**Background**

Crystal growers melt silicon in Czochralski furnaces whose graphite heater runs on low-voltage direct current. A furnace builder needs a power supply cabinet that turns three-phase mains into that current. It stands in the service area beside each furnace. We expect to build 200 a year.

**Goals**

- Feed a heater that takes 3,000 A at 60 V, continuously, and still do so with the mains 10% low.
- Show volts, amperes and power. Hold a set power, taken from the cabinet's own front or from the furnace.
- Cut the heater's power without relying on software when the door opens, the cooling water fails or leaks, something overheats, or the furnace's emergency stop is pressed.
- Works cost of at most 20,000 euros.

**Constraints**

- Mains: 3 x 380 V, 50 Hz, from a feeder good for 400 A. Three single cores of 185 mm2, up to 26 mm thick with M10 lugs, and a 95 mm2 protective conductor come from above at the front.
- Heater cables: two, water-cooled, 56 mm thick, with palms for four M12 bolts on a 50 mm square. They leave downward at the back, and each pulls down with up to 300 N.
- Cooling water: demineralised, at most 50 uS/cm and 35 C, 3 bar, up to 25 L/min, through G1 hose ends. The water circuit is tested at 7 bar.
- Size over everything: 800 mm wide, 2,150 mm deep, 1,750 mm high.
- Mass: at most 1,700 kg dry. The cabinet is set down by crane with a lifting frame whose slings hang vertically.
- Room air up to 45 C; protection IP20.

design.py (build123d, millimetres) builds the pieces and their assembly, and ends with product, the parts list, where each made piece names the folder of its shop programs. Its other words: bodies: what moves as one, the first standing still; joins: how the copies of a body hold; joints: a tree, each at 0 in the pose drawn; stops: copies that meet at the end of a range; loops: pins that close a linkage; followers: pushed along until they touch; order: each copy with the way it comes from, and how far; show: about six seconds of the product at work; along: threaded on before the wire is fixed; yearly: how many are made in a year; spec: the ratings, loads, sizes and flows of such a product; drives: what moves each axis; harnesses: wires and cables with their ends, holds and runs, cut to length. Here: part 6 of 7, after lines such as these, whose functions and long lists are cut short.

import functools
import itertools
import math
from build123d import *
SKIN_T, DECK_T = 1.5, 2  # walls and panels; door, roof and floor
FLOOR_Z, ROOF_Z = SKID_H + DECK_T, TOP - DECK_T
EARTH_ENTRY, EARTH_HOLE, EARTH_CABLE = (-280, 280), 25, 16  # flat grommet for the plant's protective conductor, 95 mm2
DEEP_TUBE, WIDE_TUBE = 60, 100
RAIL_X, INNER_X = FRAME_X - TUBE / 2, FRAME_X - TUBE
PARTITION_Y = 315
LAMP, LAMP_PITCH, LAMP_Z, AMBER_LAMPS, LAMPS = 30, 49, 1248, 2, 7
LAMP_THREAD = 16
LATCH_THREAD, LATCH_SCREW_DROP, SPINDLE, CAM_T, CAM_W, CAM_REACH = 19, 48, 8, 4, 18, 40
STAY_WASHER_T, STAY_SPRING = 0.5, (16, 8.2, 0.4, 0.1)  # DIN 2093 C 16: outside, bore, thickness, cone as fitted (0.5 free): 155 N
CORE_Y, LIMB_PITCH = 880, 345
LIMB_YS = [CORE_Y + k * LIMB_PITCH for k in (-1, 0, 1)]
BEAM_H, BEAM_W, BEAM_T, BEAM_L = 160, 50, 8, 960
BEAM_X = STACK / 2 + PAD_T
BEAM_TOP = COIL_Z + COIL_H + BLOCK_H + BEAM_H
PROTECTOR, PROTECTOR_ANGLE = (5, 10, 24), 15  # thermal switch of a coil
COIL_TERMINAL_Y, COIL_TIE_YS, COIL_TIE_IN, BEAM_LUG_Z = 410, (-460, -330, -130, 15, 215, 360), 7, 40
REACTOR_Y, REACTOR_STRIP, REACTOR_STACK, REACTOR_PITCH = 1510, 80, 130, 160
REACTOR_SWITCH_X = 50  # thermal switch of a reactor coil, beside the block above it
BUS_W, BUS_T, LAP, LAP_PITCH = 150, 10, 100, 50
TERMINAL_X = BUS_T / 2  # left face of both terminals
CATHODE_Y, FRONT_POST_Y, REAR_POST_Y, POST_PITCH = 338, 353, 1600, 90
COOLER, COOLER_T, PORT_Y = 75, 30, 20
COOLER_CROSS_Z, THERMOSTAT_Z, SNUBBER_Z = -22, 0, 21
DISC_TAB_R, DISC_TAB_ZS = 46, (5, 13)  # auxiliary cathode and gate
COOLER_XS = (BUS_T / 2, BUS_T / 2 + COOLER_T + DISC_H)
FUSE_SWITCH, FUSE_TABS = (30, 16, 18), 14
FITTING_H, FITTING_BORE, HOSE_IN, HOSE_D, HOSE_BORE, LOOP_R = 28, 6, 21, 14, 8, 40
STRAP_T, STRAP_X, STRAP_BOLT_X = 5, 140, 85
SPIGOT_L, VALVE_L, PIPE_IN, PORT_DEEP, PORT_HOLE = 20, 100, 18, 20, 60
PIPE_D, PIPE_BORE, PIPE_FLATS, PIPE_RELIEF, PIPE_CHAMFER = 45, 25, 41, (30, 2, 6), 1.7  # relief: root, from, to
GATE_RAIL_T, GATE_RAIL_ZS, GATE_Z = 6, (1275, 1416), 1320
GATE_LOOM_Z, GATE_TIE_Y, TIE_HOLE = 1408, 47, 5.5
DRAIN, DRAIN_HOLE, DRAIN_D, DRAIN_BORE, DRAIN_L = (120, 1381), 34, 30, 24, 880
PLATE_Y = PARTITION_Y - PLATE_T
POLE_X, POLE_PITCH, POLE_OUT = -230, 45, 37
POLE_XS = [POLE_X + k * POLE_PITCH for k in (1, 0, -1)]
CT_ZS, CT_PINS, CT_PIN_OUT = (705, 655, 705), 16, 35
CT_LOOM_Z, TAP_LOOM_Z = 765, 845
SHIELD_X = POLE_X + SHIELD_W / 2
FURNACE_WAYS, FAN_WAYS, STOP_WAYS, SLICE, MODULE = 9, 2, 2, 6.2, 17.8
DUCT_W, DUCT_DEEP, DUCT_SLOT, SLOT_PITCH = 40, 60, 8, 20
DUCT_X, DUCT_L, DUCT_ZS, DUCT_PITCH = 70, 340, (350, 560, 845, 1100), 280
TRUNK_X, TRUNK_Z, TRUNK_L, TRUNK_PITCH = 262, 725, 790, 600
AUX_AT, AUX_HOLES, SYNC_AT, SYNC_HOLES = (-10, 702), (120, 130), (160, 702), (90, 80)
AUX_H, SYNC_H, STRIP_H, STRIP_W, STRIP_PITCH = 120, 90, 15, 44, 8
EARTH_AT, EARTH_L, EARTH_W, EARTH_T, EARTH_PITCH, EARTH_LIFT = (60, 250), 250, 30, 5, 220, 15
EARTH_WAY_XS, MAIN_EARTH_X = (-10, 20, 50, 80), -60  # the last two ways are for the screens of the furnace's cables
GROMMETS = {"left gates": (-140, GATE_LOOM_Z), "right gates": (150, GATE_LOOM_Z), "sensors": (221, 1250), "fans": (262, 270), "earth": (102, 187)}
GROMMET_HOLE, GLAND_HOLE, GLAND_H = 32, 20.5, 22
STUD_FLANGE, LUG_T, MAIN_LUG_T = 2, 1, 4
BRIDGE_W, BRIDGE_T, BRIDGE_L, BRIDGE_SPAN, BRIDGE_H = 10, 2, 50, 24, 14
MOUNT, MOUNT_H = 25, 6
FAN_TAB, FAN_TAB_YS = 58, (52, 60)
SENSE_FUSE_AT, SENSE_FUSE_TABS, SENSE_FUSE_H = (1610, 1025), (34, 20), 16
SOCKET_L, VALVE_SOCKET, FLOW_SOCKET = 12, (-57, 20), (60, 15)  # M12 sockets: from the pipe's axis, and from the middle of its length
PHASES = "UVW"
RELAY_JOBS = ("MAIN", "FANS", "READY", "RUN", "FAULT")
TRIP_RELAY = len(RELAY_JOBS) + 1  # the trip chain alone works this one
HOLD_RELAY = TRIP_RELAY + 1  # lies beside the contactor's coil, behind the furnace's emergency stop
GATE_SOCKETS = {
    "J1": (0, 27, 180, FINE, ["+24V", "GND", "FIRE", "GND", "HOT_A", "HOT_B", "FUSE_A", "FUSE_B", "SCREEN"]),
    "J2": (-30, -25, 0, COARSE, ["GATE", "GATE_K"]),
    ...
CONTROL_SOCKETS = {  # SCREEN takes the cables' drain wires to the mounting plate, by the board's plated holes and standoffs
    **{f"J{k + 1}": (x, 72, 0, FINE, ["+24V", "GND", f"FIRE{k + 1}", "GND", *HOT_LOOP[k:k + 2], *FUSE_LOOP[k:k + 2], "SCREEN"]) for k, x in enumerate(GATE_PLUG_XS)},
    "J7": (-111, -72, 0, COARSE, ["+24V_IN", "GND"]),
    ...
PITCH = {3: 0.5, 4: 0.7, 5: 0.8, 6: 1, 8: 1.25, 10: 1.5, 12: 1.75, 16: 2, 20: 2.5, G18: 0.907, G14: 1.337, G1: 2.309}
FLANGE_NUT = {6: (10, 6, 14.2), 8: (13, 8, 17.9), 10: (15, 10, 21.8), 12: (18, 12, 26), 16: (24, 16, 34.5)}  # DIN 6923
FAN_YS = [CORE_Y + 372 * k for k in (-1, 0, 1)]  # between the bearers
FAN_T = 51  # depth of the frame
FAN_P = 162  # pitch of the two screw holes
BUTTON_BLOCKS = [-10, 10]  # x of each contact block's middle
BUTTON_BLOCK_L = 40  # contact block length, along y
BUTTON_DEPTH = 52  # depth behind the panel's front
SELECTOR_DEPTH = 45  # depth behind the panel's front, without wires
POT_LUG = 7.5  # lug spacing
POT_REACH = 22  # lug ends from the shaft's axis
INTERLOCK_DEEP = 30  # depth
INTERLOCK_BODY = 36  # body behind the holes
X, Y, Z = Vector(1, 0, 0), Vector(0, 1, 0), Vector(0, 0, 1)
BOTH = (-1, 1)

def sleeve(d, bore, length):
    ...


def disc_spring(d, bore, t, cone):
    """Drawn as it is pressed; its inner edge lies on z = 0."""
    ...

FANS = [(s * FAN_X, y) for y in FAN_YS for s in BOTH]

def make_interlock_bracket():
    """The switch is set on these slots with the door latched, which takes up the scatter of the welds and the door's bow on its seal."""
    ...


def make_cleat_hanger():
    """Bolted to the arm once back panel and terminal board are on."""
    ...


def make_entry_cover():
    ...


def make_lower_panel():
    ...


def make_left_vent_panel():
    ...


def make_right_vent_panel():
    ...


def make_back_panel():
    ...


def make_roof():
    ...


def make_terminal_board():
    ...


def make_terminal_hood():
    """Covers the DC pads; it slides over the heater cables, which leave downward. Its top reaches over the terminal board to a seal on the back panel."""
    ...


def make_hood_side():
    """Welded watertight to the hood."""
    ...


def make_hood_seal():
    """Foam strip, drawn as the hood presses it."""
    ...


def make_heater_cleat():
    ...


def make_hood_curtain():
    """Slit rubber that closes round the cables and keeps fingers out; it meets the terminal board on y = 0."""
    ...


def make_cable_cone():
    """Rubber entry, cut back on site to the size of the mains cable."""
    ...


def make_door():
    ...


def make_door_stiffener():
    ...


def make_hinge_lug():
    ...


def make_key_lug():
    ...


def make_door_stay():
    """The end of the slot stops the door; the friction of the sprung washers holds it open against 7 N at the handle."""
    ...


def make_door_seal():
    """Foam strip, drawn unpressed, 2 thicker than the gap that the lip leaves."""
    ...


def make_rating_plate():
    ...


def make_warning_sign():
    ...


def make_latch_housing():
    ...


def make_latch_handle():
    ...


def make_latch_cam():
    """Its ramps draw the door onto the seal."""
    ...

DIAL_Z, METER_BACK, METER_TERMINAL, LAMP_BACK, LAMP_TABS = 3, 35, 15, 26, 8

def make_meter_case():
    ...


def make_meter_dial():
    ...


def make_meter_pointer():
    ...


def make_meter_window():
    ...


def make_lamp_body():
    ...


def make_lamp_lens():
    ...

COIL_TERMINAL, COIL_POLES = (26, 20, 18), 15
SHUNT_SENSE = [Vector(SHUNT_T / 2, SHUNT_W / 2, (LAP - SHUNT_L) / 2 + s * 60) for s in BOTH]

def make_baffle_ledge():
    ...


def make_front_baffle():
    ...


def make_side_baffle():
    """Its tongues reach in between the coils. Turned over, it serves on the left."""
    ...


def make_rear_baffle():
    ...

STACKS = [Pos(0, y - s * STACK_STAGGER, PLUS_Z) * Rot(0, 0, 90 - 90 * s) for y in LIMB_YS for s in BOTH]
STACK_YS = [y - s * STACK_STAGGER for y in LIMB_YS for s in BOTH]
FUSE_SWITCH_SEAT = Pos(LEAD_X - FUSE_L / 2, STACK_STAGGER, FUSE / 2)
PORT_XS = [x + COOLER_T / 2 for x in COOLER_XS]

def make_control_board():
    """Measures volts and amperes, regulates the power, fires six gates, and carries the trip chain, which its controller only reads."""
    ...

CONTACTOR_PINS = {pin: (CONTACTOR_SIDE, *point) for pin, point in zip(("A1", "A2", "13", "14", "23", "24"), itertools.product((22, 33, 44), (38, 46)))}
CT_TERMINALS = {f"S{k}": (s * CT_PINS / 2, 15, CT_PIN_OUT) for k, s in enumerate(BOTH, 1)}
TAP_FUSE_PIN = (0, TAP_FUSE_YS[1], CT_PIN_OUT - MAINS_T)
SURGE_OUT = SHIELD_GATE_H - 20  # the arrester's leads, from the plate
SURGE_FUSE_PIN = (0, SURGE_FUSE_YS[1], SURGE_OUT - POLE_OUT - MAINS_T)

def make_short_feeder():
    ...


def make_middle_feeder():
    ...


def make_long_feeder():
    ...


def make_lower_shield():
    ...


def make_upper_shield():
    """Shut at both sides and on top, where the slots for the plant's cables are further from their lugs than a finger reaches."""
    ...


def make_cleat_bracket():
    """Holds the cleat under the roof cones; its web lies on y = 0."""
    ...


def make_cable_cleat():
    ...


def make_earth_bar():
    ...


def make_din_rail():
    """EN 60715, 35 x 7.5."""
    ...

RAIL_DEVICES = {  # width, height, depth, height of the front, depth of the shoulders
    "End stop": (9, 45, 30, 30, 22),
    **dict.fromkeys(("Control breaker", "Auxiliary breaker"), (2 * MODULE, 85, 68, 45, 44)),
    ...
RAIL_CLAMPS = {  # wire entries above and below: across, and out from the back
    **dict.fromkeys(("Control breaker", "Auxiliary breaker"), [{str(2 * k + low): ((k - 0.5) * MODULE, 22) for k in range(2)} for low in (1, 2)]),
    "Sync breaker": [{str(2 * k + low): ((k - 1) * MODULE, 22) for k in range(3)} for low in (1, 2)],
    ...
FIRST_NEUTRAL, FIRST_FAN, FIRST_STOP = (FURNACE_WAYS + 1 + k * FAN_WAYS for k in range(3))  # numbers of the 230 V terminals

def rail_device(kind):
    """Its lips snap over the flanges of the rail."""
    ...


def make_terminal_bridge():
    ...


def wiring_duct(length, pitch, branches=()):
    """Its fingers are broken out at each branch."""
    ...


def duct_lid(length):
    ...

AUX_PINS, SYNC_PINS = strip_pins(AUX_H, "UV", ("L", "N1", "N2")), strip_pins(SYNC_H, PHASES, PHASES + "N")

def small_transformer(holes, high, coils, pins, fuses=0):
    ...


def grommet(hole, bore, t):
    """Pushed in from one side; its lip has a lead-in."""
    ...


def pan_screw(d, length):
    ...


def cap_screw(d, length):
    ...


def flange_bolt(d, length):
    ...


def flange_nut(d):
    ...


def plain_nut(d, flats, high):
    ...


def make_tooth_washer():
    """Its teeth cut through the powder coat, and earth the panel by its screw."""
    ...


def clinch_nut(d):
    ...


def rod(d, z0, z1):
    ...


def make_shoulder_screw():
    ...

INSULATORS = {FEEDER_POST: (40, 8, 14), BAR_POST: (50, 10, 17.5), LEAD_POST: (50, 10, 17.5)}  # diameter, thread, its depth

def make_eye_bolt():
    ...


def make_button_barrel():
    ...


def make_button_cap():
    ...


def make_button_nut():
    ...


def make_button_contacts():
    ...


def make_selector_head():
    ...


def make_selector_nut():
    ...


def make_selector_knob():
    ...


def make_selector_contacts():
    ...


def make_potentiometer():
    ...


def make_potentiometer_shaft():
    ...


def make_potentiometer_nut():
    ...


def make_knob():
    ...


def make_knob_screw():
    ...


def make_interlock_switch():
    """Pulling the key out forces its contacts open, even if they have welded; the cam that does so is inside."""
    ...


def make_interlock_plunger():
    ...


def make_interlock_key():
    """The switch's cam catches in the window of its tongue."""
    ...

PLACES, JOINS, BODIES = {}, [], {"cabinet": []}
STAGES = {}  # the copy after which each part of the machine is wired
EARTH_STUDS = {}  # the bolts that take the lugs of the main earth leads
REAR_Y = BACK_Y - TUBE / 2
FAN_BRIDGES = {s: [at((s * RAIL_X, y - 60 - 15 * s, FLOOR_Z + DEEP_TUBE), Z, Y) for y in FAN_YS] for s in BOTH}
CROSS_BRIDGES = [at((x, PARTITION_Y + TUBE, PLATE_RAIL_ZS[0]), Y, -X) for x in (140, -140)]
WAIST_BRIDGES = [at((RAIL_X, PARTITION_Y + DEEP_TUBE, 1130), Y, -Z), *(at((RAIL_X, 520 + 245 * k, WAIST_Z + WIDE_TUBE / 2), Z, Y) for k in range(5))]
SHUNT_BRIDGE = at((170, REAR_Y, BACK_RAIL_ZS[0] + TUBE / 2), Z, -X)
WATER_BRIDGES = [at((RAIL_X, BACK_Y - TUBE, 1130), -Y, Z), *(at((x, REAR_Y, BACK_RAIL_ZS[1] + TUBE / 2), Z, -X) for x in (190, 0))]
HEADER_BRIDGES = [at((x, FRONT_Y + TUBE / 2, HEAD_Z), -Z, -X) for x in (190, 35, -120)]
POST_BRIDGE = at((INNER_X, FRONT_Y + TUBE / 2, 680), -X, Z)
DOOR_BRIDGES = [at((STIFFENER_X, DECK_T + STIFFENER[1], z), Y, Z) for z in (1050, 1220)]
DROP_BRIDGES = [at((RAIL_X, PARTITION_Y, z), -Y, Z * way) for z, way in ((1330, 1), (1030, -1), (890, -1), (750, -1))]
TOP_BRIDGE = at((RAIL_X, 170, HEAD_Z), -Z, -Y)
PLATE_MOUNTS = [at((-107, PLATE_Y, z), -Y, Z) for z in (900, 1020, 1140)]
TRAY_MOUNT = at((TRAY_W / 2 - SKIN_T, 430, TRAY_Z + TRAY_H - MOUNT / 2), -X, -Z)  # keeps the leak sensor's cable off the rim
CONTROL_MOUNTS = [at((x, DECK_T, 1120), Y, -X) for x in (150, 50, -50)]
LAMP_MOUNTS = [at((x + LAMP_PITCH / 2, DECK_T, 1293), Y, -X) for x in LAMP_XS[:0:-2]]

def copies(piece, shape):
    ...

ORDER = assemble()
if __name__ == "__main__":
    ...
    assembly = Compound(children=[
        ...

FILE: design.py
        *copies("Terminal screw", cap_screw(10, 25)),  # Terminal screw
        *copies("Control transformer", small_transformer(AUX_HOLES, AUX_H, 1, AUX_PINS)),  # Control transformer
        *copies("Sync transformer", small_transformer(SYNC_HOLES, SYNC_H, 3, SYNC_PINS, fuses=3)),  # Sync transformer
        *copies("Device rail", make_din_rail()),  # Device rail
        *copies("Screw M4x8", pan_screw(4, 8)),  # Screw M4x8
        *copies("End stop", rail_device("End stop")),  # End stop
        *copies("Sync breaker", rail_device("Sync breaker")),  # Sync breaker
        *copies("Control breaker", rail_device("Control breaker")),  # Control breaker
        *copies("Auxiliary breaker", rail_device("Auxiliary breaker")),  # Auxiliary breaker
        *copies("Power supply", rail_device("Power supply")),  # Power supply
        *copies("Surge arrester", rail_device("Surge arrester")),  # Surge arrester
        *copies("Relay", rail_device("Relay")),  # Relay
        *copies("Hold relay", rail_device("Hold relay")),  # Hold relay
        *copies("Terminal", rail_device("Terminal")),  # Terminal
        *copies("Earth terminal", rail_device("Earth terminal")),  # Earth terminal
        *copies("Terminal bridge", make_terminal_bridge()),  # Terminal bridge
        *copies("Control board", make_control_board()),  # Control board
        *copies("Earth spacer", sleeve(14, 6.5, EARTH_LIFT)),  # Earth spacer
        *copies("Earth bar", make_earth_bar()),  # Earth bar
        *copies("Bolt M6x12", flange_bolt(6, 12)),  # Bolt M6x12
        *copies("Duct", wiring_duct(DUCT_L, DUCT_PITCH)),  # Duct
        *copies("Trunk", wiring_duct(TRUNK_L, TRUNK_PITCH, [z - TRUNK_Z for z in DUCT_ZS])),  # Trunk
        *copies("Duct lid", duct_lid(DUCT_L)),  # Duct lid
        *copies("Trunk lid", duct_lid(TRUNK_L)),  # Trunk lid
        *copies("Short feeder", make_short_feeder()),  # Short feeder
        *copies("Middle feeder", make_middle_feeder()),  # Middle feeder
        *copies("Long feeder", make_long_feeder()),  # Long feeder
        *copies("Lower shield", make_lower_shield()),  # Lower shield
        *copies("Upper shield", make_upper_shield()),  # Upper shield
        *copies("Cleat bracket", make_cleat_bracket()),  # Cleat bracket
        *copies("Cable cleat", make_cable_cleat()),  # Cable cleat
        *copies("Bolt M8x80", flange_bolt(8, 80)),  # Bolt M8x80
        *copies("Interlock plunger", make_interlock_plunger()),  # Interlock plunger
        *copies("Interlock switch", make_interlock_switch()),  # Interlock switch
        *copies("Interlock bracket", make_interlock_bracket()),  # Interlock bracket
        *copies("Interlock key", make_interlock_key()),  # Interlock key
        *copies("Key lug", make_key_lug()),  # Key lug
        *copies("Flange nut M6", flange_nut(6)),  # Flange nut M6
        *copies("Baffle ledge", make_baffle_ledge()),  # Baffle ledge
        *copies("Front baffle", make_front_baffle()),  # Front baffle
        *copies("Side baffle", make_side_baffle()),  # Side baffle
        *copies("Rear baffle", make_rear_baffle()),  # Rear baffle
        *copies("Bolt M6x20", flange_bolt(6, 20)),  # Bolt M6x20
        *copies("Door", make_door()),  # Door
        *copies("Door stiffener", make_door_stiffener()),  # Door stiffener
        *copies("Hinge lug", make_hinge_lug()),  # Hinge lug
        *copies("Door seal", make_door_seal()),  # Door seal
        *copies("Rating plate", make_rating_plate()),  # Rating plate
        *copies("Warning sign", make_warning_sign()),  # Warning sign
        *copies("Meter case", make_meter_case()),  # Meter case
        *copies("Meter dial", make_meter_dial()),  # Meter dial
        *copies("Meter window", make_meter_window()),  # Meter window
        *copies("Meter pointer", make_meter_pointer()),  # Meter pointer
        *copies("Nut M3", plain_nut(3, 5.5, 2.4)),  # Nut M3
        *copies("Nut M4", plain_nut(4, 7, 3.2)),  # Nut M4
        *copies("Lamp body", make_lamp_body()),  # Lamp body
        *copies("Amber lens", make_lamp_lens()),  # Amber lens
        *copies("Lamp nut", plain_nut(LAMP_THREAD, 19, 4)),  # Lamp nut
        *copies("Red lens", make_lamp_lens()),  # Red lens
        *copies("Button barrel", make_button_barrel()),  # Button barrel
        *copies("Start button", make_button_cap()),  # Start button
        *copies("Button nut", make_button_nut()),  # Button nut
        *copies("Button contacts", make_button_contacts()),  # Button contacts
        *copies("Stop button", make_button_cap()),  # Stop button
        *copies("Selector head", make_selector_head()),  # Selector head
        *copies("Selector knob", make_selector_knob()),  # Selector knob
        *copies("Selector nut", make_selector_nut()),  # Selector nut
        *copies("Selector contacts", make_selector_contacts()),  # Selector contacts
        *copies("Selector screw", rod(3, 0, 5)),  # Selector screw
        *copies("Potentiometer", make_potentiometer()),  # Potentiometer
        *copies("Potentiometer shaft", make_potentiometer_shaft()),  # Potentiometer shaft
        *copies("Potentiometer nut", make_potentiometer_nut()),  # Potentiometer nut
        *copies("Knob", make_knob()),  # Knob
        *copies("Knob screw", make_knob_screw()),  # Knob screw
        *copies("Latch housing", make_latch_housing()),  # Latch housing
        *copies("Latch handle", make_latch_handle()),  # Latch handle
        *copies("Latch nut", plain_nut(LATCH_THREAD, 24, 4)),  # Latch nut
        *copies("Screw M4x6", pan_screw(4, 6)),  # Screw M4x6
        *copies("Latch cam", make_latch_cam()),  # Latch cam
        *copies("Cam screw", flange_bolt(5, 10)),  # Cam screw
        *copies("Door stay", make_door_stay()),  # Door stay
        *copies("Stay washer", sleeve(*STAY_SPRING[:2], STAY_WASHER_T)),  # Stay washer
        *copies("Stay spring", disc_spring(*STAY_SPRING)),  # Stay spring
        *copies("Stay screw", make_shoulder_screw()),  # Stay screw
        *copies("Lower panel", make_lower_panel()),  # Lower panel
        *copies("Left vent panel", make_left_vent_panel()),  # Left vent panel
        *copies("Panel screw", pan_screw(6, 12)),  # Panel screw
        *copies("Tooth washer", make_tooth_washer()),  # Tooth washer
        *copies("Right vent panel", make_right_vent_panel()),  # Right vent panel
        *copies("Entry cover", make_entry_cover()),  # Entry cover
        *copies("Back panel", make_back_panel()),  # Back panel
        *copies("Hood nut", clinch_nut(6)),  # Hood nut
        *copies("Port grommet", grommet(PORT_HOLE, PIPE_D, SKIN_T)),  # Port grommet
        *copies("Terminal board", make_terminal_board()),  # Terminal board
        *copies("Cleat hanger", make_cleat_hanger()),  # Cleat hanger
        *copies("Heater cleat", make_heater_cleat()),  # Heater cleat
        *copies("Bolt M8x120", flange_bolt(8, 120)),  # Bolt M8x120
        *copies("Terminal hood", make_terminal_hood()),  # Terminal hood
        *copies("Hood side", make_hood_side()),  # Hood side
        *copies("Hood seal", make_hood_seal()),  # Hood seal
        *copies("Hood curtain", make_hood_curtain()),  # Hood curtain
        *copies("Screw M6x16", pan_screw(6, 16)),  # Screw M6x16
        *copies("Roof", make_roof()),  # Roof
        *copies("Cable cone", make_cable_cone()),  # Cable cone
        *copies("Earth grommet", grommet(EARTH_HOLE, EARTH_CABLE, DECK_T)),  # Earth grommet
        *copies("Eye bolt", make_eye_bolt()),  # Eye bolt
    ])


# ======== Wiring. Colours to IEC 60204-1.

FREE_LENGTHS = {  # between ends and holds, in the order of each harness's runs
    "Plate": [100],
    "Gate": [230],
    "Thermostat": [265],
    "Fuse trip": [155],
    "Snubber": [95, 115, 56],
    "Coils": [100, 110, 110, 110],
    "Left gates": [275, 74, 235, 74, 200, 74],
    "Right gates": [230, 74, 195, 74, 165, 74],
    "Sensors": [145, 140, 135, 135, 135, 140, 240, 205, 246, 246, 246, 246, 250, 100, 385, 190, 335, 191, 185, 175, 315, 310, 95, 100, 90],
    "Fans": [200, 245, 281, 245, 120, 330, 120, 330, 120, 170, 87, 365, 87, 365, 87],
    "Door": [150, 105, 250, 190, 210, 156, 156, 215, 220, 141, 141, 425, 440, 25, 85, 30, 30, 120, 70.5, 30, 101, 120, 99, 99, 160, 110, 75,
             110, 75, 110, 75, 125, 110, 95, 100, 95, 110, 95],
    "Rail earth": [180],
    "Frame earth": [375],
    "Transformer earth": [360],
    "Door earth": [275],
}
TAP_WIRE, MAINS_WIRE = "1.5 mm2 600 V black", "0.75 mm2 black"
LIVE, NEUTRAL, EARTH = (f"0.75 mm2 {colour}" for colour in ("red", "blue", "green-yellow"))
CONTROL, SIGNAL, FURNACE = (f"0.5 mm2 {colour}" for colour in ("blue", "white", "orange"))
CORE_COLOURS = ("white", "brown", "green", "yellow", "grey", "pink", "blue", "red")  # DIN 47100
DRAIN_SLEEVE = "black"  # over a screen's drain wire; each screen is earthed at the control board only
FAN_CORD = 5.1  # H03VV-F 3G0.5
DUCT_OUT = 32  # bundles in the ducts, from the plate
GATHER = 100  # wires that enter a duct within this length join its bundle together
HARNESSES = []


def spot(place, point=(0, 0, 0)):
    return (place * Pos(point)).position


def heading(place, way):
    return spot(place, way) - spot(place)


def plain(value):
    """Vectors as lists of rounded numbers."""
    if isinstance(value, dict):
        return {key: plain(item) for key, item in value.items()}
    return [round(c, 2) + 0 for c in value] if isinstance(value, Vector | tuple) else value


def seat_of(copy):
    piece, number = copy.rsplit("-", 1)
    return PLACES[piece][int(number) - 1]


def before_plate(x, z, out):
    return Vector(x, PLATE_Y - out, z)


class Harness:
    def __init__(self, kind, stage, number=""):
        self.lengths, self.points, self.cores = iter(FREE_LENGTHS.get(kind, ())), {}, {}
        self.ends, self.holds, self.runs, self.wires, self.cables = {}, {}, [], [], []
        HARNESSES.append({"name": f"{kind} {number}".strip(), "after": STAGES[stage],
                          "ends": self.ends, "holds": self.holds, "runs": self.runs, "wires": self.wires, "cables": self.cables})

    def plug(self, ref, board="Control board-1", name=None):
        self.ends[name or ref] = {"board": board, "ref": ref, "keyed": "coding pins"}
        self.points[name or ref] = spot(seat_of(board), (GATE_SOCKETS if board.startswith("Gate") else CONTROL_SOCKETS)[ref][:2])
        return name or ref

    def end(self, name, copy, by, pins, out, frame=None, **ways):
        """Single ends at their pins, or one end at a point; all is given in the copy's own frame unless another is named."""
        frame = frame or seat_of(copy)
        points = {pin: spot(frame, point) for pin, point in pins.items()} if isinstance(pins, dict) else {}
        self.points[name] = sum(points.values(), Vector()) / len(points) if points else spot(frame, pins)
        ways = {key: heading(frame, way) for key, way in {"out": out, **ways}.items()}
        self.ends[name] = plain({"on": copy, "by": by, "at": self.points[name], **ways, **({"pins": points} if points else {})})
        return name

    def clamps(self, name, copy, side):
        """The upper (1) or lower (-1) wire entries of a rail device."""
        kind = copy.rsplit("-", 1)[0]
        return self.end(name, copy, "ferrule", {pin: (u, side * RAIL_DEVICES[kind][1] / 2, out) for pin, (u, out) in RAIL_CLAMPS[kind][side < 0].items()}, Y * side)

    def fork(self, point, along, **by):
        name = f"h{len(self.holds) + 1}"
        self.holds[name] = plain({**by, "at": point, "along": along})
        return name

    def strip(self, name, point, along, **more):
        """Where a cable's jacket ends."""
        self.ends[name] = plain({"by": "strip", "at": point, "along": along, **more})
        self.cores[name] = itertools.count(1)
        return name

    def ties(self, piece, places, bundle):
        high = (BRIDGE_H if piece == "Tie bridge" else MOUNT_H) + bundle / 2
        return [self.fork(spot(place, Z * high), heading(place, X), tie=f"{piece}-{PLACES[piece].index(place) + 1}") for place in places]

    def run(self, *stops, **how):
        """Wires that are dressed by hand or lie in a duct are cut to the length of their way."""
        via, free = [], not {"dressed", "in"} & set(how)
        for stop in stops[:-1]:
            via += [stop, next(self.lengths, 0) if free else 0] if isinstance(stop, str) else [plain(stop)]
        self.runs.append({"via": [*via, stops[-1]], **how})

    def duct(self, number, ends, start=None, cabled=(), straight=(10, -10), along=15):
        """Leads each end through the nearest slot, and start through the open end; the jackets of the cabled ends stop in the duct.

        Wires run straight from so far outside the duct's wall to so far inside, and meet so far along. Returns the stop nearest the trunk.
        """
        z, slots = DUCT_ZS[number - 1], {name: DUCT_X + SLOT_PITCH * round((self.points[name].X - DUCT_X) / SLOT_PITCH) for name in ends}
        last = [start, before_plate(DUCT_X - DUCT_L / 2, z, DUCT_OUT)] if start else []
        while slots:
            names = [name for name, x in slots.items() if x <= min(slots.values()) + GATHER]
            x = max(slots[name] for name in names)
            fork = self.fork(before_plate(x + along, z, DUCT_OUT), X)
            if last:
                self.run(*last, fork, **{"in": f"Duct-{number}"})
            for name in names:
                slot, side = slots.pop(name), math.copysign(1, self.points[name].Z - z)
                self.run(name, *(before_plate(slot, z + side * (DUCT_W / 2 + out), DUCT_OUT) for out in straight), fork, dressed=True)
            last = [fork]
            for name in set(names) & set(cabled):
                last = [self.strip(f"{name} jacket", before_plate(x + 2 * SLOT_PITCH + 5, z, DUCT_OUT), -X)]
                self.run(fork, *last, **{"in": f"Duct-{number}"})
        return last[0]

    def wire(self, net, kind, amps, *pins):
        """From each pin to the next; a pin in between takes a twin ferrule."""
        self.wires += [[net, a, b, kind, amps] for a, b in zip(pins, pins[1:])]

    def cable(self, kind, d, a, b, *cores):
        self.cables.append({"kind": kind, "d": d, "from": a, "to": b, "cores": [[net, str(near), str(far), colour, amps] for net, near, far, colour, amps in cores]})

    def cored(self, mm2, kind, d, near, far, amps, *ways, colours=CORE_COLOURS):
        """A cable with a core for each way (net, from, to); from the end of a jacket the cores go on singly. A drain wire to None is cut off there."""
        cores = []
        for (net, *pins), colour in zip(ways, colours):
            colour = DRAIN_SLEEVE if net == "SCREEN" else colour
            stops = [f"{end}.{next(self.cores[end])}" if end in self.cores else pin for end, pin in zip((near, far), pins)]
            cores.append((net, *(stop.split(".")[1] for stop in stops), colour, amps * (net not in ("PE", "SCREEN"))))
            self.wires += [[net, stop, pin, f"{mm2} mm2 {colour}", cores[-1][-1]] for stop, pin in zip(stops, pins) if pin not in (stop, None)]
        self.cable(f"{sum(net != 'SCREEN' for net, *_ in ways)}x{mm2} {kind}", d, near, far, *cores)


def socket_pins(ref):
    return [(net, f"{ref}.{number}") for number, net in enumerate(CONTROL_SOCKETS[ref][-1], 1)]


def from_socket(ref, first, *targets):
    """Ways from the control board's pins, counted from first, to their targets."""
    return [(net, pin, target) for (net, pin), target in zip(socket_pins(ref)[first - 1:], targets)]


def wire_plate():
    """Auxiliary supplies, relays and the furnace's terminals; it is wired on the bench."""
    loom = Harness("Plate", "plate")
    wire, relays, trip, hold = loom.wire, range(1, TRIP_RELAY), f"K{TRIP_RELAY}", f"K{HOLD_RELAY}"
    row = {"Q1": "Sync breaker-1", "Q2": "Control breaker-1", "Q3": "Auxiliary breaker-1", "G1": "Power supply-1", **{f"K{k}": f"Relay-{k}" for k in (*relays, TRIP_RELAY)}, hold: "Hold relay-1"}
    above, below = ([loom.clamps(name + mark, copy, side) for name, copy in row.items()] for mark, side in (("a", 1), ("b", -1)))
    primaries, secondaries = ([loom.end(name + mark, copy, "ferrule", pins[side < 0], Y * side) for name, copy, pins in
                               (("T1", "Control transformer-1", AUX_PINS), ("T2", "Sync transformer-1", SYNC_PINS))] for mark, side in (("a", 1), ("b", -1)))
    terminals = [loom.clamps(f"X{k}", f"Terminal-{k}", 1) for k in (*range(1, FIRST_FAN + 1), FIRST_STOP, FIRST_STOP + 1)]
    terminals += [loom.clamps(f"PE{k}", f"Earth terminal-{k}", 1) for k in (1, 2, 3)]
    out, taps, measured = POLE_OUT + CT_PIN_OUT, [], []
    for pole in (3, 2, 1):  # the fused taps and the current transformers' leads cross well in front of the bars, in bundles of their own
        x, phase = POLE_XS[pole - 1], PHASES[pole - 1]
        taps.append(loom.fork(before_plate(x + 20, TAP_LOOM_Z, out), X))
        measured.append(loom.fork(before_plate(x + 25, CT_LOOM_Z, out), X))
        loom.run(loom.end(phase, f"Tap fuse-{pole}", "ferrule", {"1": TAP_FUSE_PIN}, Y), taps[-1], dressed=True)
        loom.run(loom.end(f"CT{phase}", f"Current transformer-{pole}", "ferrule", CT_TERMINALS, Y), before_plate(x, CT_LOOM_Z - 15, out), measured[-1], dressed=True)
        wire(phase, TAP_WIRE, 1.8, f"{phase}.1", f"Q1b.{2 * pole}", *[f"Q2b.{2 * pole}"] * (pole < 3))
        wire(f"{phase}1", MAINS_WIRE, 0.1, f"Q1a.{2 * pole - 1}", f"T2a.{phase}")
        wire(f"CT_{phase}", "0.75 mm2 brown", 1, f"CT{phase}.S1", f"J8.{2 * pole - 1}")
        wire("GND", "0.75 mm2 grey", 1, f"CT{phase}.S2", f"J8.{2 * pole}")
    for forks in (taps, measured):
        loom.run(*forks, cover="ties", dressed=True)
    ties = loom.ties("Tie mount", PLATE_MOUNTS, 7)  # the measuring leads keep out of the ducts
    loom.run(measured[-1], before_plate(SHIELD_X + 15, CT_LOOM_Z, out), before_plate(SHIELD_X + 35, TAP_LOOM_Z - 10, out), *ties, cover="ties", dressed=True)
    loom.run(ties[-1], loom.plug("J8"))
    contactor = loom.end("KM", "Contactor-1", "ferrule", CONTACTOR_PINS, X)
    upper = loom.duct(4, above + [loom.plug(f"J{k}") for k in (7, 9, 10, 11)], cabled=("J9", "J11"))
    middle = loom.duct(3, below + primaries, taps[-1])
    lower = loom.duct(2, secondaries + terminals, contactor, cabled=("T2b", "X1"))
    trunk = loom.fork(before_plate(TRUNK_X, DUCT_ZS[2] + 30, DUCT_OUT), Z)
    loom.run(middle, before_plate(TRUNK_X - 30, DUCT_ZS[2], DUCT_OUT), trunk, **{"in": "Duct-3"})
    for fork, z, turn in ((upper, DUCT_ZS[3], -30), (lower, DUCT_ZS[1], 30)):
        loom.run(fork, before_plate(TRUNK_X - 30, z, DUCT_OUT), before_plate(TRUNK_X, z + turn, DUCT_OUT), trunk, **{"in": "Trunk-1"})

    wire("U2", MAINS_WIRE, 1.7, "Q2a.1", "T1a.U")
    wire("V2", MAINS_WIRE, 1.7, "Q2a.3", "T1a.V")
    wire("L0", LIVE, 2.7, "T1b.L", "Q3a.1")
    wire("N0", NEUTRAL, 2.7, "T1b.N1", "Q3a.3")
    wire("N0>PE", EARTH, 0, "T1b.N2", "PE1.1")
    wire("L", LIVE, 2.7, "Q3b.2", "G1b.L", "K1b.11", "K2b.11")
    wire("N", NEUTRAL, 1.5, "G1b.N", "Q3b.4", f"X{FIRST_NEUTRAL}.1")
    wire("N", NEUTRAL, 0.1, "KM.A2", f"X{FIRST_NEUTRAL + 1}.1", f"{hold}a.A2")
    wire("MAIN", LIVE, 0.1, "K1b.14", f"{trip}b.11")  # two contacts in series, so that one may weld
    wire("HEALTHY", LIVE, 0.1, f"{trip}b.14", f"X{FIRST_STOP}.1")
    wire("COIL", LIVE, 0.1, "KM.A1", f"X{FIRST_STOP + 1}.1", f"{hold}a.A1")  # the furnace's emergency stop lies between these two terminals
    wire("FANS", LIVE, 0.8, "K2b.14", f"X{FIRST_FAN}.1")
    wire("PE", EARTH, 0, "G1b.PE", "PE2.1")
    wire("GND>PE", EARTH, 0, "G1a.M2", "PE3.1")
    wire("+24V_IN", "0.75 mm2 violet", 1.5, "G1a.P", "J7.1")
    wire("GND", "0.75 mm2 grey", 1.5, "G1a.M1", "J7.2")
    loom.cored(0.25, "screened cable", 5.3, "J9 jacket", "T2b jacket", 0.01, *from_socket("J9", 1, *(f"T2b.{pin}" for pin in SYNC_PINS[1]), None))
    for k, job in zip(relays, RELAY_JOBS):
        wire(f"K_{job}", CONTROL, 0.01, f"J10.{k}", f"K{k}a.A2")
    wire("FLOW", CONTROL, 0.02, "J10.6", "K1a.A1", f"{trip}a.A1")  # the end of the trip chain drops both without the controller
    wire("GND", CONTROL, 0.01, "J10.7", f"{trip}a.A2")
    wire("+24V", CONTROL, 0.04, "J10.8", *(f"K{k}a.A1" for k in relays[1:]))
    loom.cored(0.5, "cable", 5.1, "J11 jacket", "X1 jacket", 0.1, *from_socket("J10", 9, "KM.13"), *from_socket("J10", 11, "KM.23", "KM.24"))
    wire("HELD", CONTROL, 0.1, "KM.14", f"{hold}b.11")  # 13-14 and this relay hold the chain in; it drops even if the contactor has welded
    wire("START", CONTROL, 0.1, f"{hold}b.14", "J10.10")
    wire("COMMON", FURNACE, 0.3, *(f"K{k}b.11" for k in relays[2:]))
    remote = from_socket("J11", 1, *(f"{terminal}.1" for terminal in terminals))[:-1]
    loom.cored(0.25, "screened cable", 5.7, "J11 jacket", "X1 jacket", 0.02, *remote, *from_socket("J11", len(remote) + 1, None))
    reports = [("COMMON", "K3b.11"), *((RELAY_JOBS[k - 1], f"K{k}b.14") for k in relays[2:])]
    for k, (net, pin) in enumerate(reports, len(remote) + 1):
        wire(net, FURNACE, 0.1, pin, f"X{k}.1")


def wire_surge():
    """The arrester lies behind the contactor, where it also takes the transformer's surge at switching off."""
    loom, forks = Harness("Surge", "feeders"), []
    for pole in (3, 2, 1):
        x, phase = POLE_XS[pole - 1], PHASES[pole - 1]
        forks.append(loom.fork(before_plate(x + 25, DUCT_ZS[0], SURGE_OUT), X))
        loom.run(loom.end(phase, f"Surge fuse-{pole}", "ferrule", {"1": SURGE_FUSE_PIN}, Y), forks[-1], dressed=True)
        loom.wire(phase, "10 mm2 flex 600 V black", 0.001, f"{phase}.1", f"F1.{phase}")
    loom.run(*forks, cover="ties", dressed=True)
    earth = loom.end("PE", "Earth bar-1", "ring M6", (EARTH_WAY_XS[0], 0, EARTH_T), Y, row=Z)
    loom.duct(1, [loom.clamps("F1", "Surge arrester-1", -1), earth], forks[-1], straight=(12, -20), along=35)
    loom.wire("PE", "10 mm2 flex green-yellow", 0, "F1.PE", "PE.1")


def wire_stack(number, stack):
    """Four pairs from a gate board to its thyristor, cooling blocks, thermostat and fuse."""

    def leads(kind, ref, amps, copy, by, pins, out, points, twisted=()):
        """A twisted pair of these colours, or else a two-core cable."""
        loom = Harness(kind, "stacks", number)
        nets = {str(pin): net for pin, net in enumerate(GATE_SOCKETS[ref][-1], 1) if net}
        loom.run(loom.plug(ref, f"Gate board-{board}"), *(spot(stack, point) for point in points),
                 loom.end("unit", copy, by, dict(zip(nets, pins)), out, stack), **({"cover": "twisted"} if twisted else {}))
        ways = [(net, f"{ref}.{pin}", f"unit.{pin}") for pin, net in nets.items()]
        for (net, *ends), colour in zip(ways, twisted):
            loom.wire(net, f"0.5 mm2 silicone {colour}", amps, *ends)
        if not twisted:
            loom.cored(0.5, "silicone cable", 5, ref, "unit", amps, *ways)

    board, face = gate_board_of(number), -COOLER / 2
    leads("Gate", "J2", 0.3, f"Thyristor-{number}", "spade 2.8",
          [(COOLER_XS[0] + COOLER_T + z, face - 1, 0) for z in DISC_TAB_ZS[::-1]], -Y, [(140, -65, 80), (60, -90, 30)], ("white", "red"))
    leads("Thermostat", "J4", 0.1, f"Thermostat-{number}", "spade 4.8",
          [(PORT_XS[1] + 5 * s, face - 13, THERMOSTAT_Z) for s in BOTH], -Y, [(165, -90, 150), (125, -100, 30)])
    leads("Fuse trip", "J5", 0.1, f"Fuse switch-{number}", "spade 4.8",
          [spot(FUSE_SWITCH_SEAT, (s * FUSE_TABS / 2, 0, FUSE_SWITCH[2])) for s in BOTH], Z, [(168, 90, 160), (155, 108, 108)])
    loom = Harness("Snubber", "stacks", number)
    fork = loom.fork(spot(stack, (110, -45, 70)), heading(stack, -X))
    loom.run(loom.plug("J3", f"Gate board-{board}"), fork, cover="twisted")
    for side, (net, pin) in enumerate((("CATHODE", 1), ("ANODE", 3))):
        loom.run(fork, loom.end(net, f"Cooling block-{2 * number - 1 + side}", "ring M4", (COOLER_T / 2, face, SNUBBER_Z), Z, row=-Y))
        loom.wire(net, "1 mm2 silicone black", 0.5, f"J3.{pin}", f"{net}.1")


def gate_board_of(stack):
    """Stacks are counted from the front, boards along each rail."""
    return len(LIMB_YS) - stack // 2 if stack % 2 else len(LIMB_YS) + stack // 2


def wire_gates(side, hand):
    """Three screened cables of twisted pairs along a gate rail."""
    loom, stacks = Harness(f"{hand} gates".capitalize(), "cabinet"), range(1 + (side > 0), 7, 2)
    x, z = GROMMETS[f"{hand} gates"]
    start, beside = loom.fork(before_plate(x, z, 15), Y), side * (STRAP_X + GATE_RAIL_T + 6)
    stations = [STACK_YS[number - 1] - ahead for number in stacks for ahead in (LIMB_PITCH / 2, GATE_TIE_Y)][1:]
    ties = [loom.fork((beside, y, z), Y, tie=f"Gate rail-{stacks[0]}") for y in stations]
    loom.run(start, (beside, (PLATE_Y + stations[0]) / 2, z), *ties, cover="ties", dressed=True)
    for number, tie in zip(stacks, ties[::2]):
        plug = loom.points[loom.plug(f"J{number}")]
        loom.run(f"J{number}", before_plate((x + plug.X) / 2, (z + plug.Z) / 2, 115 - 6 * number), start)
        loom.run(tie, loom.plug("J1", f"Gate board-{gate_board_of(number)}", f"A{number}"))
        nets = zip(CONTROL_SOCKETS[f"J{number}"][-1], GATE_SOCKETS["J1"][-1], (*CORE_COLOURS, DRAIN_SLEEVE))
        loom.cable("4x2x0.25 screened cable", 5.3, f"J{number}", f"A{number}",
                   *((a if a == b else f"{a}>{b}", pin, pin, colour, 0.1 * (a != "SCREEN")) for pin, (a, b, colour) in enumerate(nets, 1)))


def coil_clamps(loom, side):
    return loom.end("XC", "Coil terminal-1", "ferrule", {str(k): (s * COIL_POLES / 2, side * COIL_TERMINAL[1] / 2, COIL_TERMINAL[2] / 2) for k, s in enumerate(BOTH, 1)}, Y * side)


def wire_coils():
    """The protectors in series: three coils along the right upper beam, then reactor and shunt behind it."""
    loom, x, z = Harness("Coils", "stacks"), BEAM_X + BEAM_W + 2, BEAM_TOP - BEAM_H + BEAM_T / 2
    ties = [loom.fork((x, CORE_Y - y, z), Y, tie="Upper beam-2") for y in COIL_TIE_YS[::-1]]
    loom.run(coil_clamps(loom, -1), ties[0])
    loom.run(*ties, dressed=True)
    switches = [*(f"Coil protector-{k}" for k in range(1, 6)), "Shunt protector-1"]
    pins = {str(pin): (PROTECTOR[0] / 2, 2 * s, 0) for pin, s in enumerate(BOTH, 1)}
    *coils, left, right, shunt = [loom.end(f"B{k}", copy, "lead", pins, Z) for k, copy in enumerate(switches, 1)]
    for tie, coil in zip(ties[::2], coils, strict=True):
        loom.run(tie, coil)
    behind, low = loom.fork((70, 1418, z), -X), loom.fork((50, 1405, 640), -Z)
    loom.run(ties[-1], (152, 1380, z), (130, 1416, z), behind, dressed=True)  # round the drain hose
    loom.run(behind, (44, 1440, 784), shunt, dressed=True)
    loom.run(behind, (52, 1414, 760), low, dressed=True)
    loom.run(low, (0, 1410, 605), (-REACTOR_SWITCH_X, 1392, 585), (-REACTOR_SWITCH_X, 1392, 490), left, dressed=True)
    loom.run(low, (REACTOR_SWITCH_X, 1392, 590), (REACTOR_SWITCH_X, 1392, 490), right, dressed=True)
    for net, a, b in (("HOT_OK", "XC.1", "B1.1"), ("COIL1", "B1.2", "B2.1"), ("COIL2", "B2.2", "B3.1"),
                      ("COIL3", "B3.2", "B4.1"), ("COIL4", "B4.2", "B5.1"), ("COIL5", "B5.2", "B6.1"), ("COIL_OK", "B6.2", "XC.2")):
        loom.wire(net, "0.5 mm2 PTFE white", 0.1, a, b)


def wire_sense(number, side):
    """From an output bar to its fuse."""
    loom, (length, w) = Harness("Sense", "cabinet", number), SENSE_FUSE_TABS
    bar = loom.end("bar", f"{'Plus' if side > 0 else 'Minus'} terminal-1", "ring M5", (BUS_T, REAR_POST_Y - REACTOR_Y, 0), -Y, row=X)
    tab = loom.end("fuse", "Sense fuse-1", "spade 4.8", (-length / 2, side * w / 2, SENSE_FUSE_H), Z)
    loom.run(bar, (TERMINAL_X + 25, REAR_POST_Y - 25, SENSE_FUSE_AT[1] + side * 60), tab, dressed=True)
    loom.wire("DC_P" if side > 0 else "DC_N", "0.75 mm2 silicone " + ("red" if side > 0 else "black"), 0.01, "bar.1", "fuse.1")

def wire_sensors():
    loom, (x, z) = Harness("Sensors", "cabinet"), GROMMETS["sensors"]
    start = loom.fork(before_plate(x, z, 25), Y)
    for k in range(14, 20):
        plug = loom.points[loom.plug(f"J{k}")]
        loom.run(f"J{k}", before_plate((x + plug.X) / 2, (z + plug.Z) / 2, 75), start)
    waist = loom.ties("Tie bridge", WAIST_BRIDGES, 13)
    loom.run(start, before_plate(x, z, -25), waist[0], cover="ties")
    loom.run(*waist, cover="ties")
    loom.run(waist[0], (260, 420, 1070), (160, 430, 1060), *loom.ties("Tie mount", [TRAY_MOUNT], 5), loom.end("leak", "Leak sensor-1", "lead", (0, -25, 8), -Y))
    loom.run(waist[0], (280, 420, 1000), (160, 465, 920), coil_clamps(loom, 1))
    water = loom.ties("Tie bridge", WATER_BRIDGES, 9)
    flow, valve = (loom.end(name, copy, "M12 4", (u, 0, VALVE_L / 2 + foot + SOCKET_L), Z, row=X)
                   for name, copy, (u, foot) in (("flow", "Flow switch-1", FLOW_SOCKET), ("valve", "Water valve-1", VALVE_SOCKET)))
    loom.run(waist[-1], water[0], (300, 1580, 1320), *water[1:], valve)
    loom.run(water[1], flow)
    [rail] = loom.ties("Tie bridge", [SHUNT_BRIDGE], 9)
    loom.run(waist[-1], (270, 1590, 950), rail)
    fuses = {str(k): (SENSE_FUSE_TABS[0] / 2, s * SENSE_FUSE_TABS[1] / 2, SENSE_FUSE_H) for k, s in enumerate(BOTH, 1)}
    loom.run(rail, (90, REAR_Y, 920), loom.end("fuses", "Sense fuse-1", "spade 4.8", fuses, Z))
    loom.run(rail, loom.strip("jacket", (85, 1595, 810), -X))
    for net, point, s in zip(("SHUNT_N", "SHUNT_P"), SHUNT_SENSE, BOTH):
        loom.run("jacket", loom.end(net, "Shunt-1", "ring M5", point, Z * -s, row=Y))
        loom.wire(net, "0.25 mm2 silicone " + ("white" if s > 0 else "brown"), 0.01, f"jacket.{1 + (s < 0)}", f"{net}.1")
    loom.cable("2x0.5 cable", 5, "J14", "valve", ("DRY", 1, 4, "black", 0.42), ("VALVE", 2, 3, "blue", 0.42))
    loom.cable("2x0.5 cable", 5, "J15", "flow", ("START", 1, 1, "brown", 0.1), ("FLOW", 2, 4, "black", 0.1))
    loom.cable("3x0.25 cable", 4.3, "J16", "leak", ("+24V", 1, 1, "brown", 0.55), ("DRY", 2, 2, "black", 0.53), ("GND", 3, 3, "blue", 0.02))
    loom.cable("2x0.5 cable", 5, "J17", "XC", ("HOT_OK", 1, 1, "brown", 0.1), ("COIL_OK", 2, 2, "black", 0.1))
    loom.cable("1x2x0.25 screened silicone cable", 4.7, "J18", "jacket",
               ("SHUNT_P", 4, 1, "white", 0.01), ("SHUNT_N", 5, 2, "brown", 0.01), ("SCREEN", 1, 3, DRAIN_SLEEVE, 0))
    loom.cable("2x0.5 cable", 5, "J19", "fuses", ("OUT_N", 1, 1, "black", 0.01), ("OUT_P", 2, 2, "red", 0.01))


def wire_fans():
    """One cord on each side loops from fan to fan."""
    loom, (x, z) = Harness("Fans", "cabinet"), GROMMETS["fans"]
    sources = {"FANS": ("Terminal", FIRST_FAN), "N": ("Terminal", FIRST_NEUTRAL), "PE": ("Earth terminal", 2)}
    terminals = [loom.clamps(f"{net}{k + 1}", f"{piece}-{first + k}", -1) for net, (piece, first) in sources.items() for k in range(FAN_WAYS)]
    jackets = loom.duct(1, terminals, cabled=terminals[:1])
    fork, tabs = loom.fork(before_plate(x, z, -25), Y), {net: (FAN_TAB, y, FAN_T / 2) for net, y in zip(sources, FAN_TAB_YS)}
    loom.run(jackets, before_plate(x - 30, DUCT_ZS[0], DUCT_OUT), before_plate(x, z + 40, DUCT_OUT), before_plate(x, z, 10), fork)
    for cord, s in enumerate(BOTH, 1):
        ties, beside = loom.ties("Tie bridge", FAN_BRIDGES[s], FAN_CORD), s * (INNER_X - 9)
        loom.run(fork, (x + 10 * s, PARTITION_Y + 70, z - 60), *loom.ties("Tie bridge", CROSS_BRIDGES * (s < 0), FAN_CORD), ties[0])
        last, feed = jackets, [f"{net}{cord}.1" for net in sources]
        for k, fan in enumerate(range(cord, len(FANS) + 1, 2)):
            ends = (loom.end(f"M{fan}", f"Fan frame-{fan}", "spade 2.8", tabs, X),
                    loom.end(f"E{fan}", f"Fan frame-{fan}", "ring M4", (0, FAN_P / 2, 0), X, row=-Z))
            drop = loom.strip(f"M{fan} jacket", (beside, FAN_YS[k] + 15 - 30 * s, FLOOR_Z + DEEP_TUBE + 5), -Z)
            for tie in ties[k:k + 2]:
                loom.run(tie, drop)
            for end in ends:
                loom.run(drop, (beside, *tuple(loom.points[end])[1:]), end, dressed=True)
            pins = [f"M{fan}.FANS", f"M{fan}.N", f"E{fan}.1"]
            loom.cored(0.5, "cable", FAN_CORD, last, drop, 0.4, *zip(sources, feed, pins), colours=("brown", "blue", "green-yellow"))
            last, feed = drop, pins


def wire_door():
    """Four cables cross to the door along the hinge, so that they twist and hardly bend."""
    loom = Harness("Door", "door")
    wire, start = loom.wire, loom.fork(before_plate(200, 1150, 85), X)
    for ref in ("J12", "J13"):
        loom.run(loom.plug(ref), start)
    entry = Vector(0, 9 - INTERLOCK_BODY, INTERLOCK_DEEP / 2)
    interlock = loom.end("interlock", "Interlock switch-1", "ferrule", {str(pin): entry + X * 1.5 * s for pin, s in enumerate(BOTH, 1)}, -Y)
    gland = [spot(seat_of("Interlock switch-1"), entry - Y * (GLAND_H + out)) for out in (30, 12)]
    loom.run(start, *loom.ties("Tie bridge", [DROP_BRIDGES[0], TOP_BRIDGE, *HEADER_BRIDGES], 5), *gland, interlock, cover="sleeve")
    *drop, post, low, high = loom.ties("Tie bridge", [*DROP_BRIDGES[1:], POST_BRIDGE, *DOOR_BRIDGES], 14)
    loom.run(start, *drop, (300, 160, 580), post, low, cover="braid")
    controls, lamps = loom.ties("Tie mount", CONTROL_MOUNTS, 7), loom.ties("Tie mount", LAMP_MOUNTS, 7)
    jackets = [loom.strip(name, Vector(loom.holds[low]["at"]) + Z * rise, Z, body="door") for name, rise in (("buttons", 25), ("lamps", 110), ("meters", 140))]
    loom.run(low, *jackets, high, cover="ties")
    screen = loom.strip("set point", Vector(loom.holds[controls[1]]["at"]) + X * 30, -X, body="door")
    loom.run(jackets[0], controls[0], screen, *controls[1:])
    loom.run(high, *lamps)
    for k in range(1, LAMPS + 1):
        tie = lamps[min((LAMPS - k) // 2, len(lamps) - 1)]
        loom.run(tie, loom.end(f"H{k}", f"Lamp body-{k}", "spade 2.8", {f"X{pin}": (s * LAMP_TABS / 2, 0, -LAMP_BACK) for pin, s in enumerate(BOTH, 1)}, -Z))
    for k, tie in enumerate(lamps[::-1], 1):
        studs = {pin: (s * METER_TERMINAL, 0, -METER_BACK) for pin, s in zip("MP", BOTH)}
        loom.run(tie, loom.end(f"P{k}", f"Meter case-{k}", "ring M4", studs, -Y, row=-Z))
    for tie, name, copy, u, reach, deep in (
        (controls[0], "mode", "Selector contacts-1", 0, 15, SELECTOR_DEPTH),
        (controls[1], "stop", "Button contacts-2", BUTTON_BLOCKS[1], BUTTON_BLOCK_L / 2 - 6, BUTTON_DEPTH),
        (controls[2], "start", "Button contacts-1", BUTTON_BLOCKS[0], BUTTON_BLOCK_L / 2 - 6, BUTTON_DEPTH),
    ):
        loom.run(tie, loom.end(name, copy, "ferrule", {str(pin): (u, s * reach, -deep) for pin, s in enumerate(BOTH, 1)}, -Z))
    lugs = {str(k + 2): (k * POT_LUG, 1 - POT_REACH, -3.8) for k in (-1, 0, 1)}
    loom.run(controls[1], loom.end("pot", "Potentiometer-1", "solder", lugs, -Z))

    loom.cored(0.25, "cable", 6.3, "J12", "lamps", 0.1, *from_socket("J12", 1, *(f"H{k}.X2" for k in range(1, LAMPS + 1)), f"H{LAMPS}.X1"))
    wire("+24V", CONTROL, 0.1, *(f"H{k}.X1" for k in range(LAMPS, 0, -1)))
    loom.cored(0.25, "cable", 4.8, "J13", "meters", 0.003, *from_socket("J13", 1, "P1.P", "P2.P", "P3.P", "P3.M"))
    wire("GND", SIGNAL, 0.002, "P3.M", "P2.M", "P1.M")
    loom.cored(0.25, "screened cable", 4.8, "J13", screen, 0.001, *from_socket("J13", 5, "pot.3", "pot.2", "pot.1", None))
    loom.cored(0.25, "cable", 4.8, "J13", "buttons", 0.1, *from_socket("J13", 9, "mode.1", "mode.2", "stop.2", "start.2"))
    wire("FUSE_OK", CONTROL, 0.1, "J13.13", "interlock.1")
    wire("SHUT", CONTROL, 0.1, "interlock.2", "stop.1")
    wire("PERMIT", CONTROL, 0.1, "stop.2", "start.1")


def wire_earths():
    def bond(kind, stage, mm2, near, far, *points):
        loom = Harness(kind, stage)
        loom.run(loom.end("near", *near[:-1], row=near[-1]), *points, loom.end("far", *far[:-1], row=far[-1]))
        loom.wire("PE", f"{mm2} mm2 flex green-yellow", 0, "near.1", "far.1")

    def way(k, out):
        return "Earth bar-1", "ring M6", (EARTH_WAY_XS[k], 0, EARTH_T), out, Z

    def stud(k, out):
        return f"Earth stud-{k}", "ring M6", Z * STUD_FLANGE, out, Z

    def frame(k):
        return f"Main earth stud-{k}", "ring M10", Z * STUD_FLANGE, -X, Z

    x, z = GROMMETS["earth"]
    bond("Rail earth", "plate", 4, way(1, Y), ("Earth terminal-1", "ferrule", (0, -RAIL_DEVICES["Terminal"][1] / 2, 22), -Y, X),
         *(before_plate(DUCT_X + SLOT_PITCH, DUCT_ZS[0] + s * (DUCT_W / 2 + 10), 22) for s in BOTH))
    bond("Frame earth", "cabinet", 95, (EARTH_STUDS["bar"], "ring M10", Z * -EARTH_T, (X + Y).normalized(), -Z), frame(1), (120, 190, 190))
    bond("Transformer earth", "cabinet", 95, frame(2), (EARTH_STUDS["beam"], "ring M10", Z * -MAIN_LUG_T, -X, Z), before_plate(x, z, 0))
    bond("Door earth", "door", 6, stud(1, -X), stud(2, Y), (225, 50, 210))


wire_plate()
wire_surge()
for number, stack in enumerate(STACKS, 1):
    wire_stack(number, stack)
wire_coils()
for number, (side, hand) in enumerate(zip(BOTH, ("left", "right")), 1):
    wire_gates(side, hand)
    wire_sense(number, -side)
wire_sensors()
wire_fans()
wire_door()
wire_earths()


# ======== Product

CREAM = "#e6dfd0 paint"


def made(material, finish, *names):
    return {name: {"folder": name.lower().replace(" ", "_"), "material": material, "finish": finish} for name in names}


def bought(what, material, finish, grams, *threads, **more):
    return {"bought": what, "material": material, "finish": finish, "grams": grams, **({"threads": list(threads)} if threads else {}), **more}


def thread(male, d, z0, z1, pitch=None, x=0, y=0):
    return {"male": male, "d": d, "pitch": pitch or PITCH[d], "from": [x, y, z0], "to": [x, y, z1]}


def bought_bolt(d, length):
    grams = round(0.0055 * d * d * (length + 3 * d), 1)
    return bought(f"hex flange bolt M{d} x {length}, class 8.8, zinc plated, DIN 6921", "steel, class 8.8", "zinc steel", grams, thread(True, d, min(0, 2 * d + 6 - length), -length))


def bought_nut(d, grams):
    return bought(f"serrated flange nut M{d}, class 8, zinc plated, DIN 6923", "steel, class 8", "zinc steel", grams, thread(False, d, 0, FLANGE_NUT[d][1]))


def bought_insulator(high, grams):
    _, d, deep = INSULATORS[high]
    return bought(f"busbar insulator {high} high M{d}", "BMC with brass inserts", "red plastic", grams, thread(False, d, 0, deep), thread(False, d, high, high - deep))


FAN_UNIT = "mains axial fan 172 x 150 x 51, 230 V, 30 W, 370 m3/h, 150 Pa"
METER_UNIT = "moving-coil panel meter 80 x 80, 1 mA, class 1.5"
LAMP_UNIT = "square indicator lamp 30 x 30, 16 mm, LED, 24 V"
BUTTON_UNIT = "industrial push button 22 mm, momentary, raised, 1 NO + 1 NC"
SELECTOR_UNIT = "white selector switch 22 mm, 2 positions, maintained, 1 NO, screw-locked carrier"
POT_UNIT = "rotary potentiometer 24 mm, 10k linear, round shaft 20, M8"
KNOB_UNIT = "control knob with set screw, 30 x 18, 6 mm shaft, aluminium"
LATCH_UNIT = "quarter-turn cabinet latch with locking L-handle, grip 62"
BREAKER_UNIT = "moulded-case breaker 3-pole, 630 A frame set to 400 A, instant trip 12 x 630 A, 50 kA"
CONTACTOR_UNIT = "contactor 3-pole 500 A AC-3, 400 A AC-6a at 20-fold inrush, electronic coil 230 V, 2 NO"
INTERLOCK_UNIT = "key-operated safety door switch 31 wide, 2 NC with positive opening to IEC 60947-5-1, 240 V 3 A"
FUSE_UNIT = "square-body semiconductor fuse 1400 A 250 V, flush ends M12, with trip switch"
DUCT_UNIT, TRUNK_UNIT = (f"slotted wiring duct with lid 40 x 60 x {length}" for length in (DUCT_L, TRUNK_L))
VALVE_UNIT = "solenoid water valve 2/2 with G1 union nuts, closed at rest, 24 V 10 W, 10 bar, M12 socket"
FLOW_UNIT = "water flow switch with G1 union nuts, 12 l/min, reed contact, 10 bar, M12 socket"
DRAIN_UNIT = f"bulkhead elbow G1 with lock nut and two hose tails {DRAIN_BORE}"
HOSE = f"braid-reinforced silicone coolant hose {HOSE_BORE} x {HOSE_D}, 12 bar, 150 C"

PIECES = {
    **made("mild steel S235", CREAM, "Left skid", "Right skid", "Skid cap", "Front post", "Left rear post", "Right rear post", "Mid post",
           "Base rail", "Top rail", "Waist rail", "Cross rail", "Header", "Plate rail", "Bearer", "Lifting beam", "Eye boss", "Upright lip",
           "Level lip", "Front bar post", "Rear bar post", "Hinge leaf", "Hinge lug", "Stay lug", "Door stiffener", "Foot boss", "Manifold carrier",
           "Tie bridge", "Baffle ledge", "Rear lifting beam", "Cable arm", "Key lug"),
    **made("steel DC01", CREAM, "Floor", "Left wall", "Right wall", "Entry cover", "Lower panel", "Left vent panel", "Right vent panel",
           "Back panel", "Roof", "Terminal hood", "Hood side", "Door", "Front baffle", "Fan guard"),
    **made("mild steel S235", "zinc steel", "Door stay", "Manifold strap", "Cleat hanger"),
    **made("mild steel S235", "black paint", "Lower beam", "Upper beam", "Transformer foot", "Reactor foot", "Reactor runner", "Reactor clamp"),
    **made("galvanised steel DX51D", "zinc steel", "Mounting plate", "Cleat bracket", "Interlock bracket"),
    **made("steel C45", "zinc steel", "Clamp yoke", "Thrust button"),
    **made("alloy steel 42CrMo4", "blackened steel", "Spring bar"),
    **made("stainless steel 304", "stainless steel", "Manifold", "Manifold cap", "Manifold spigot", "Water port", "Drip tray", "Tray end",
           "Drain nipple", "Rating plate"),
    **made("grain-oriented electrical steel", "dark grey paint", "Lower yoke", "Upper yoke", "Outer limb", "Middle limb", "Reactor yoke", "Reactor limb"),
    **made("copper winding", "copper", "Primary winding", "Secondary winding", "Reactor winding"),
    **made("insulation winding", "#c9b27c plastic", "Coil former", "Coil barrier", "Reactor former"),
    **made("copper ETP", "copper", "Inner phase lead", "Outer phase lead", "Inner star lead", "Outer star lead", "Short primary lead",
           "Middle primary lead", "Long primary lead", "Primary star lead", "Reactor lead", "Tap lead"),
    **made("copper ETP", "tin", "Primary star bar", "Star bar", "Riser", "Plus terminal", "Minus terminal", "Cathode bar", "Mains link",
           "Short feeder", "Middle feeder", "Long feeder", "Earth bar", "Core strap"),
    **made("copper ETP", "nickel", "Cooling block"),
    **made("GPO-3 laminate", "#a3271f plastic", "Coil block", "Terminal board", "Gate rail", "Feeder comb", "Cable cleat", "Reactor block",
           "Side baffle", "Rear baffle", "Port clamp", "Heater cleat"),
    **made("G10 laminate", "#b9c48a plastic", "Yoke pad", "Foot pad", "Reactor pad", "Gap pad", "Insulating cup", "Insulating washer"),
    **made("pultruded GRP", "#d8d2b0 plastic", "Primary stick", "Barrier stick", "Duct stick", "Reactor stick"),
    **made("filament-wound GRP", "#b9c48a plastic", "Yoke sleeve", "Bolt sleeve"),
    **made("PC V0", "clear", "Lower shield", "Upper shield"),
    **made("rubber EPDM", "black rubber", "Hood curtain"),
    **made("FR4", "green", "Control board", "Gate board"),
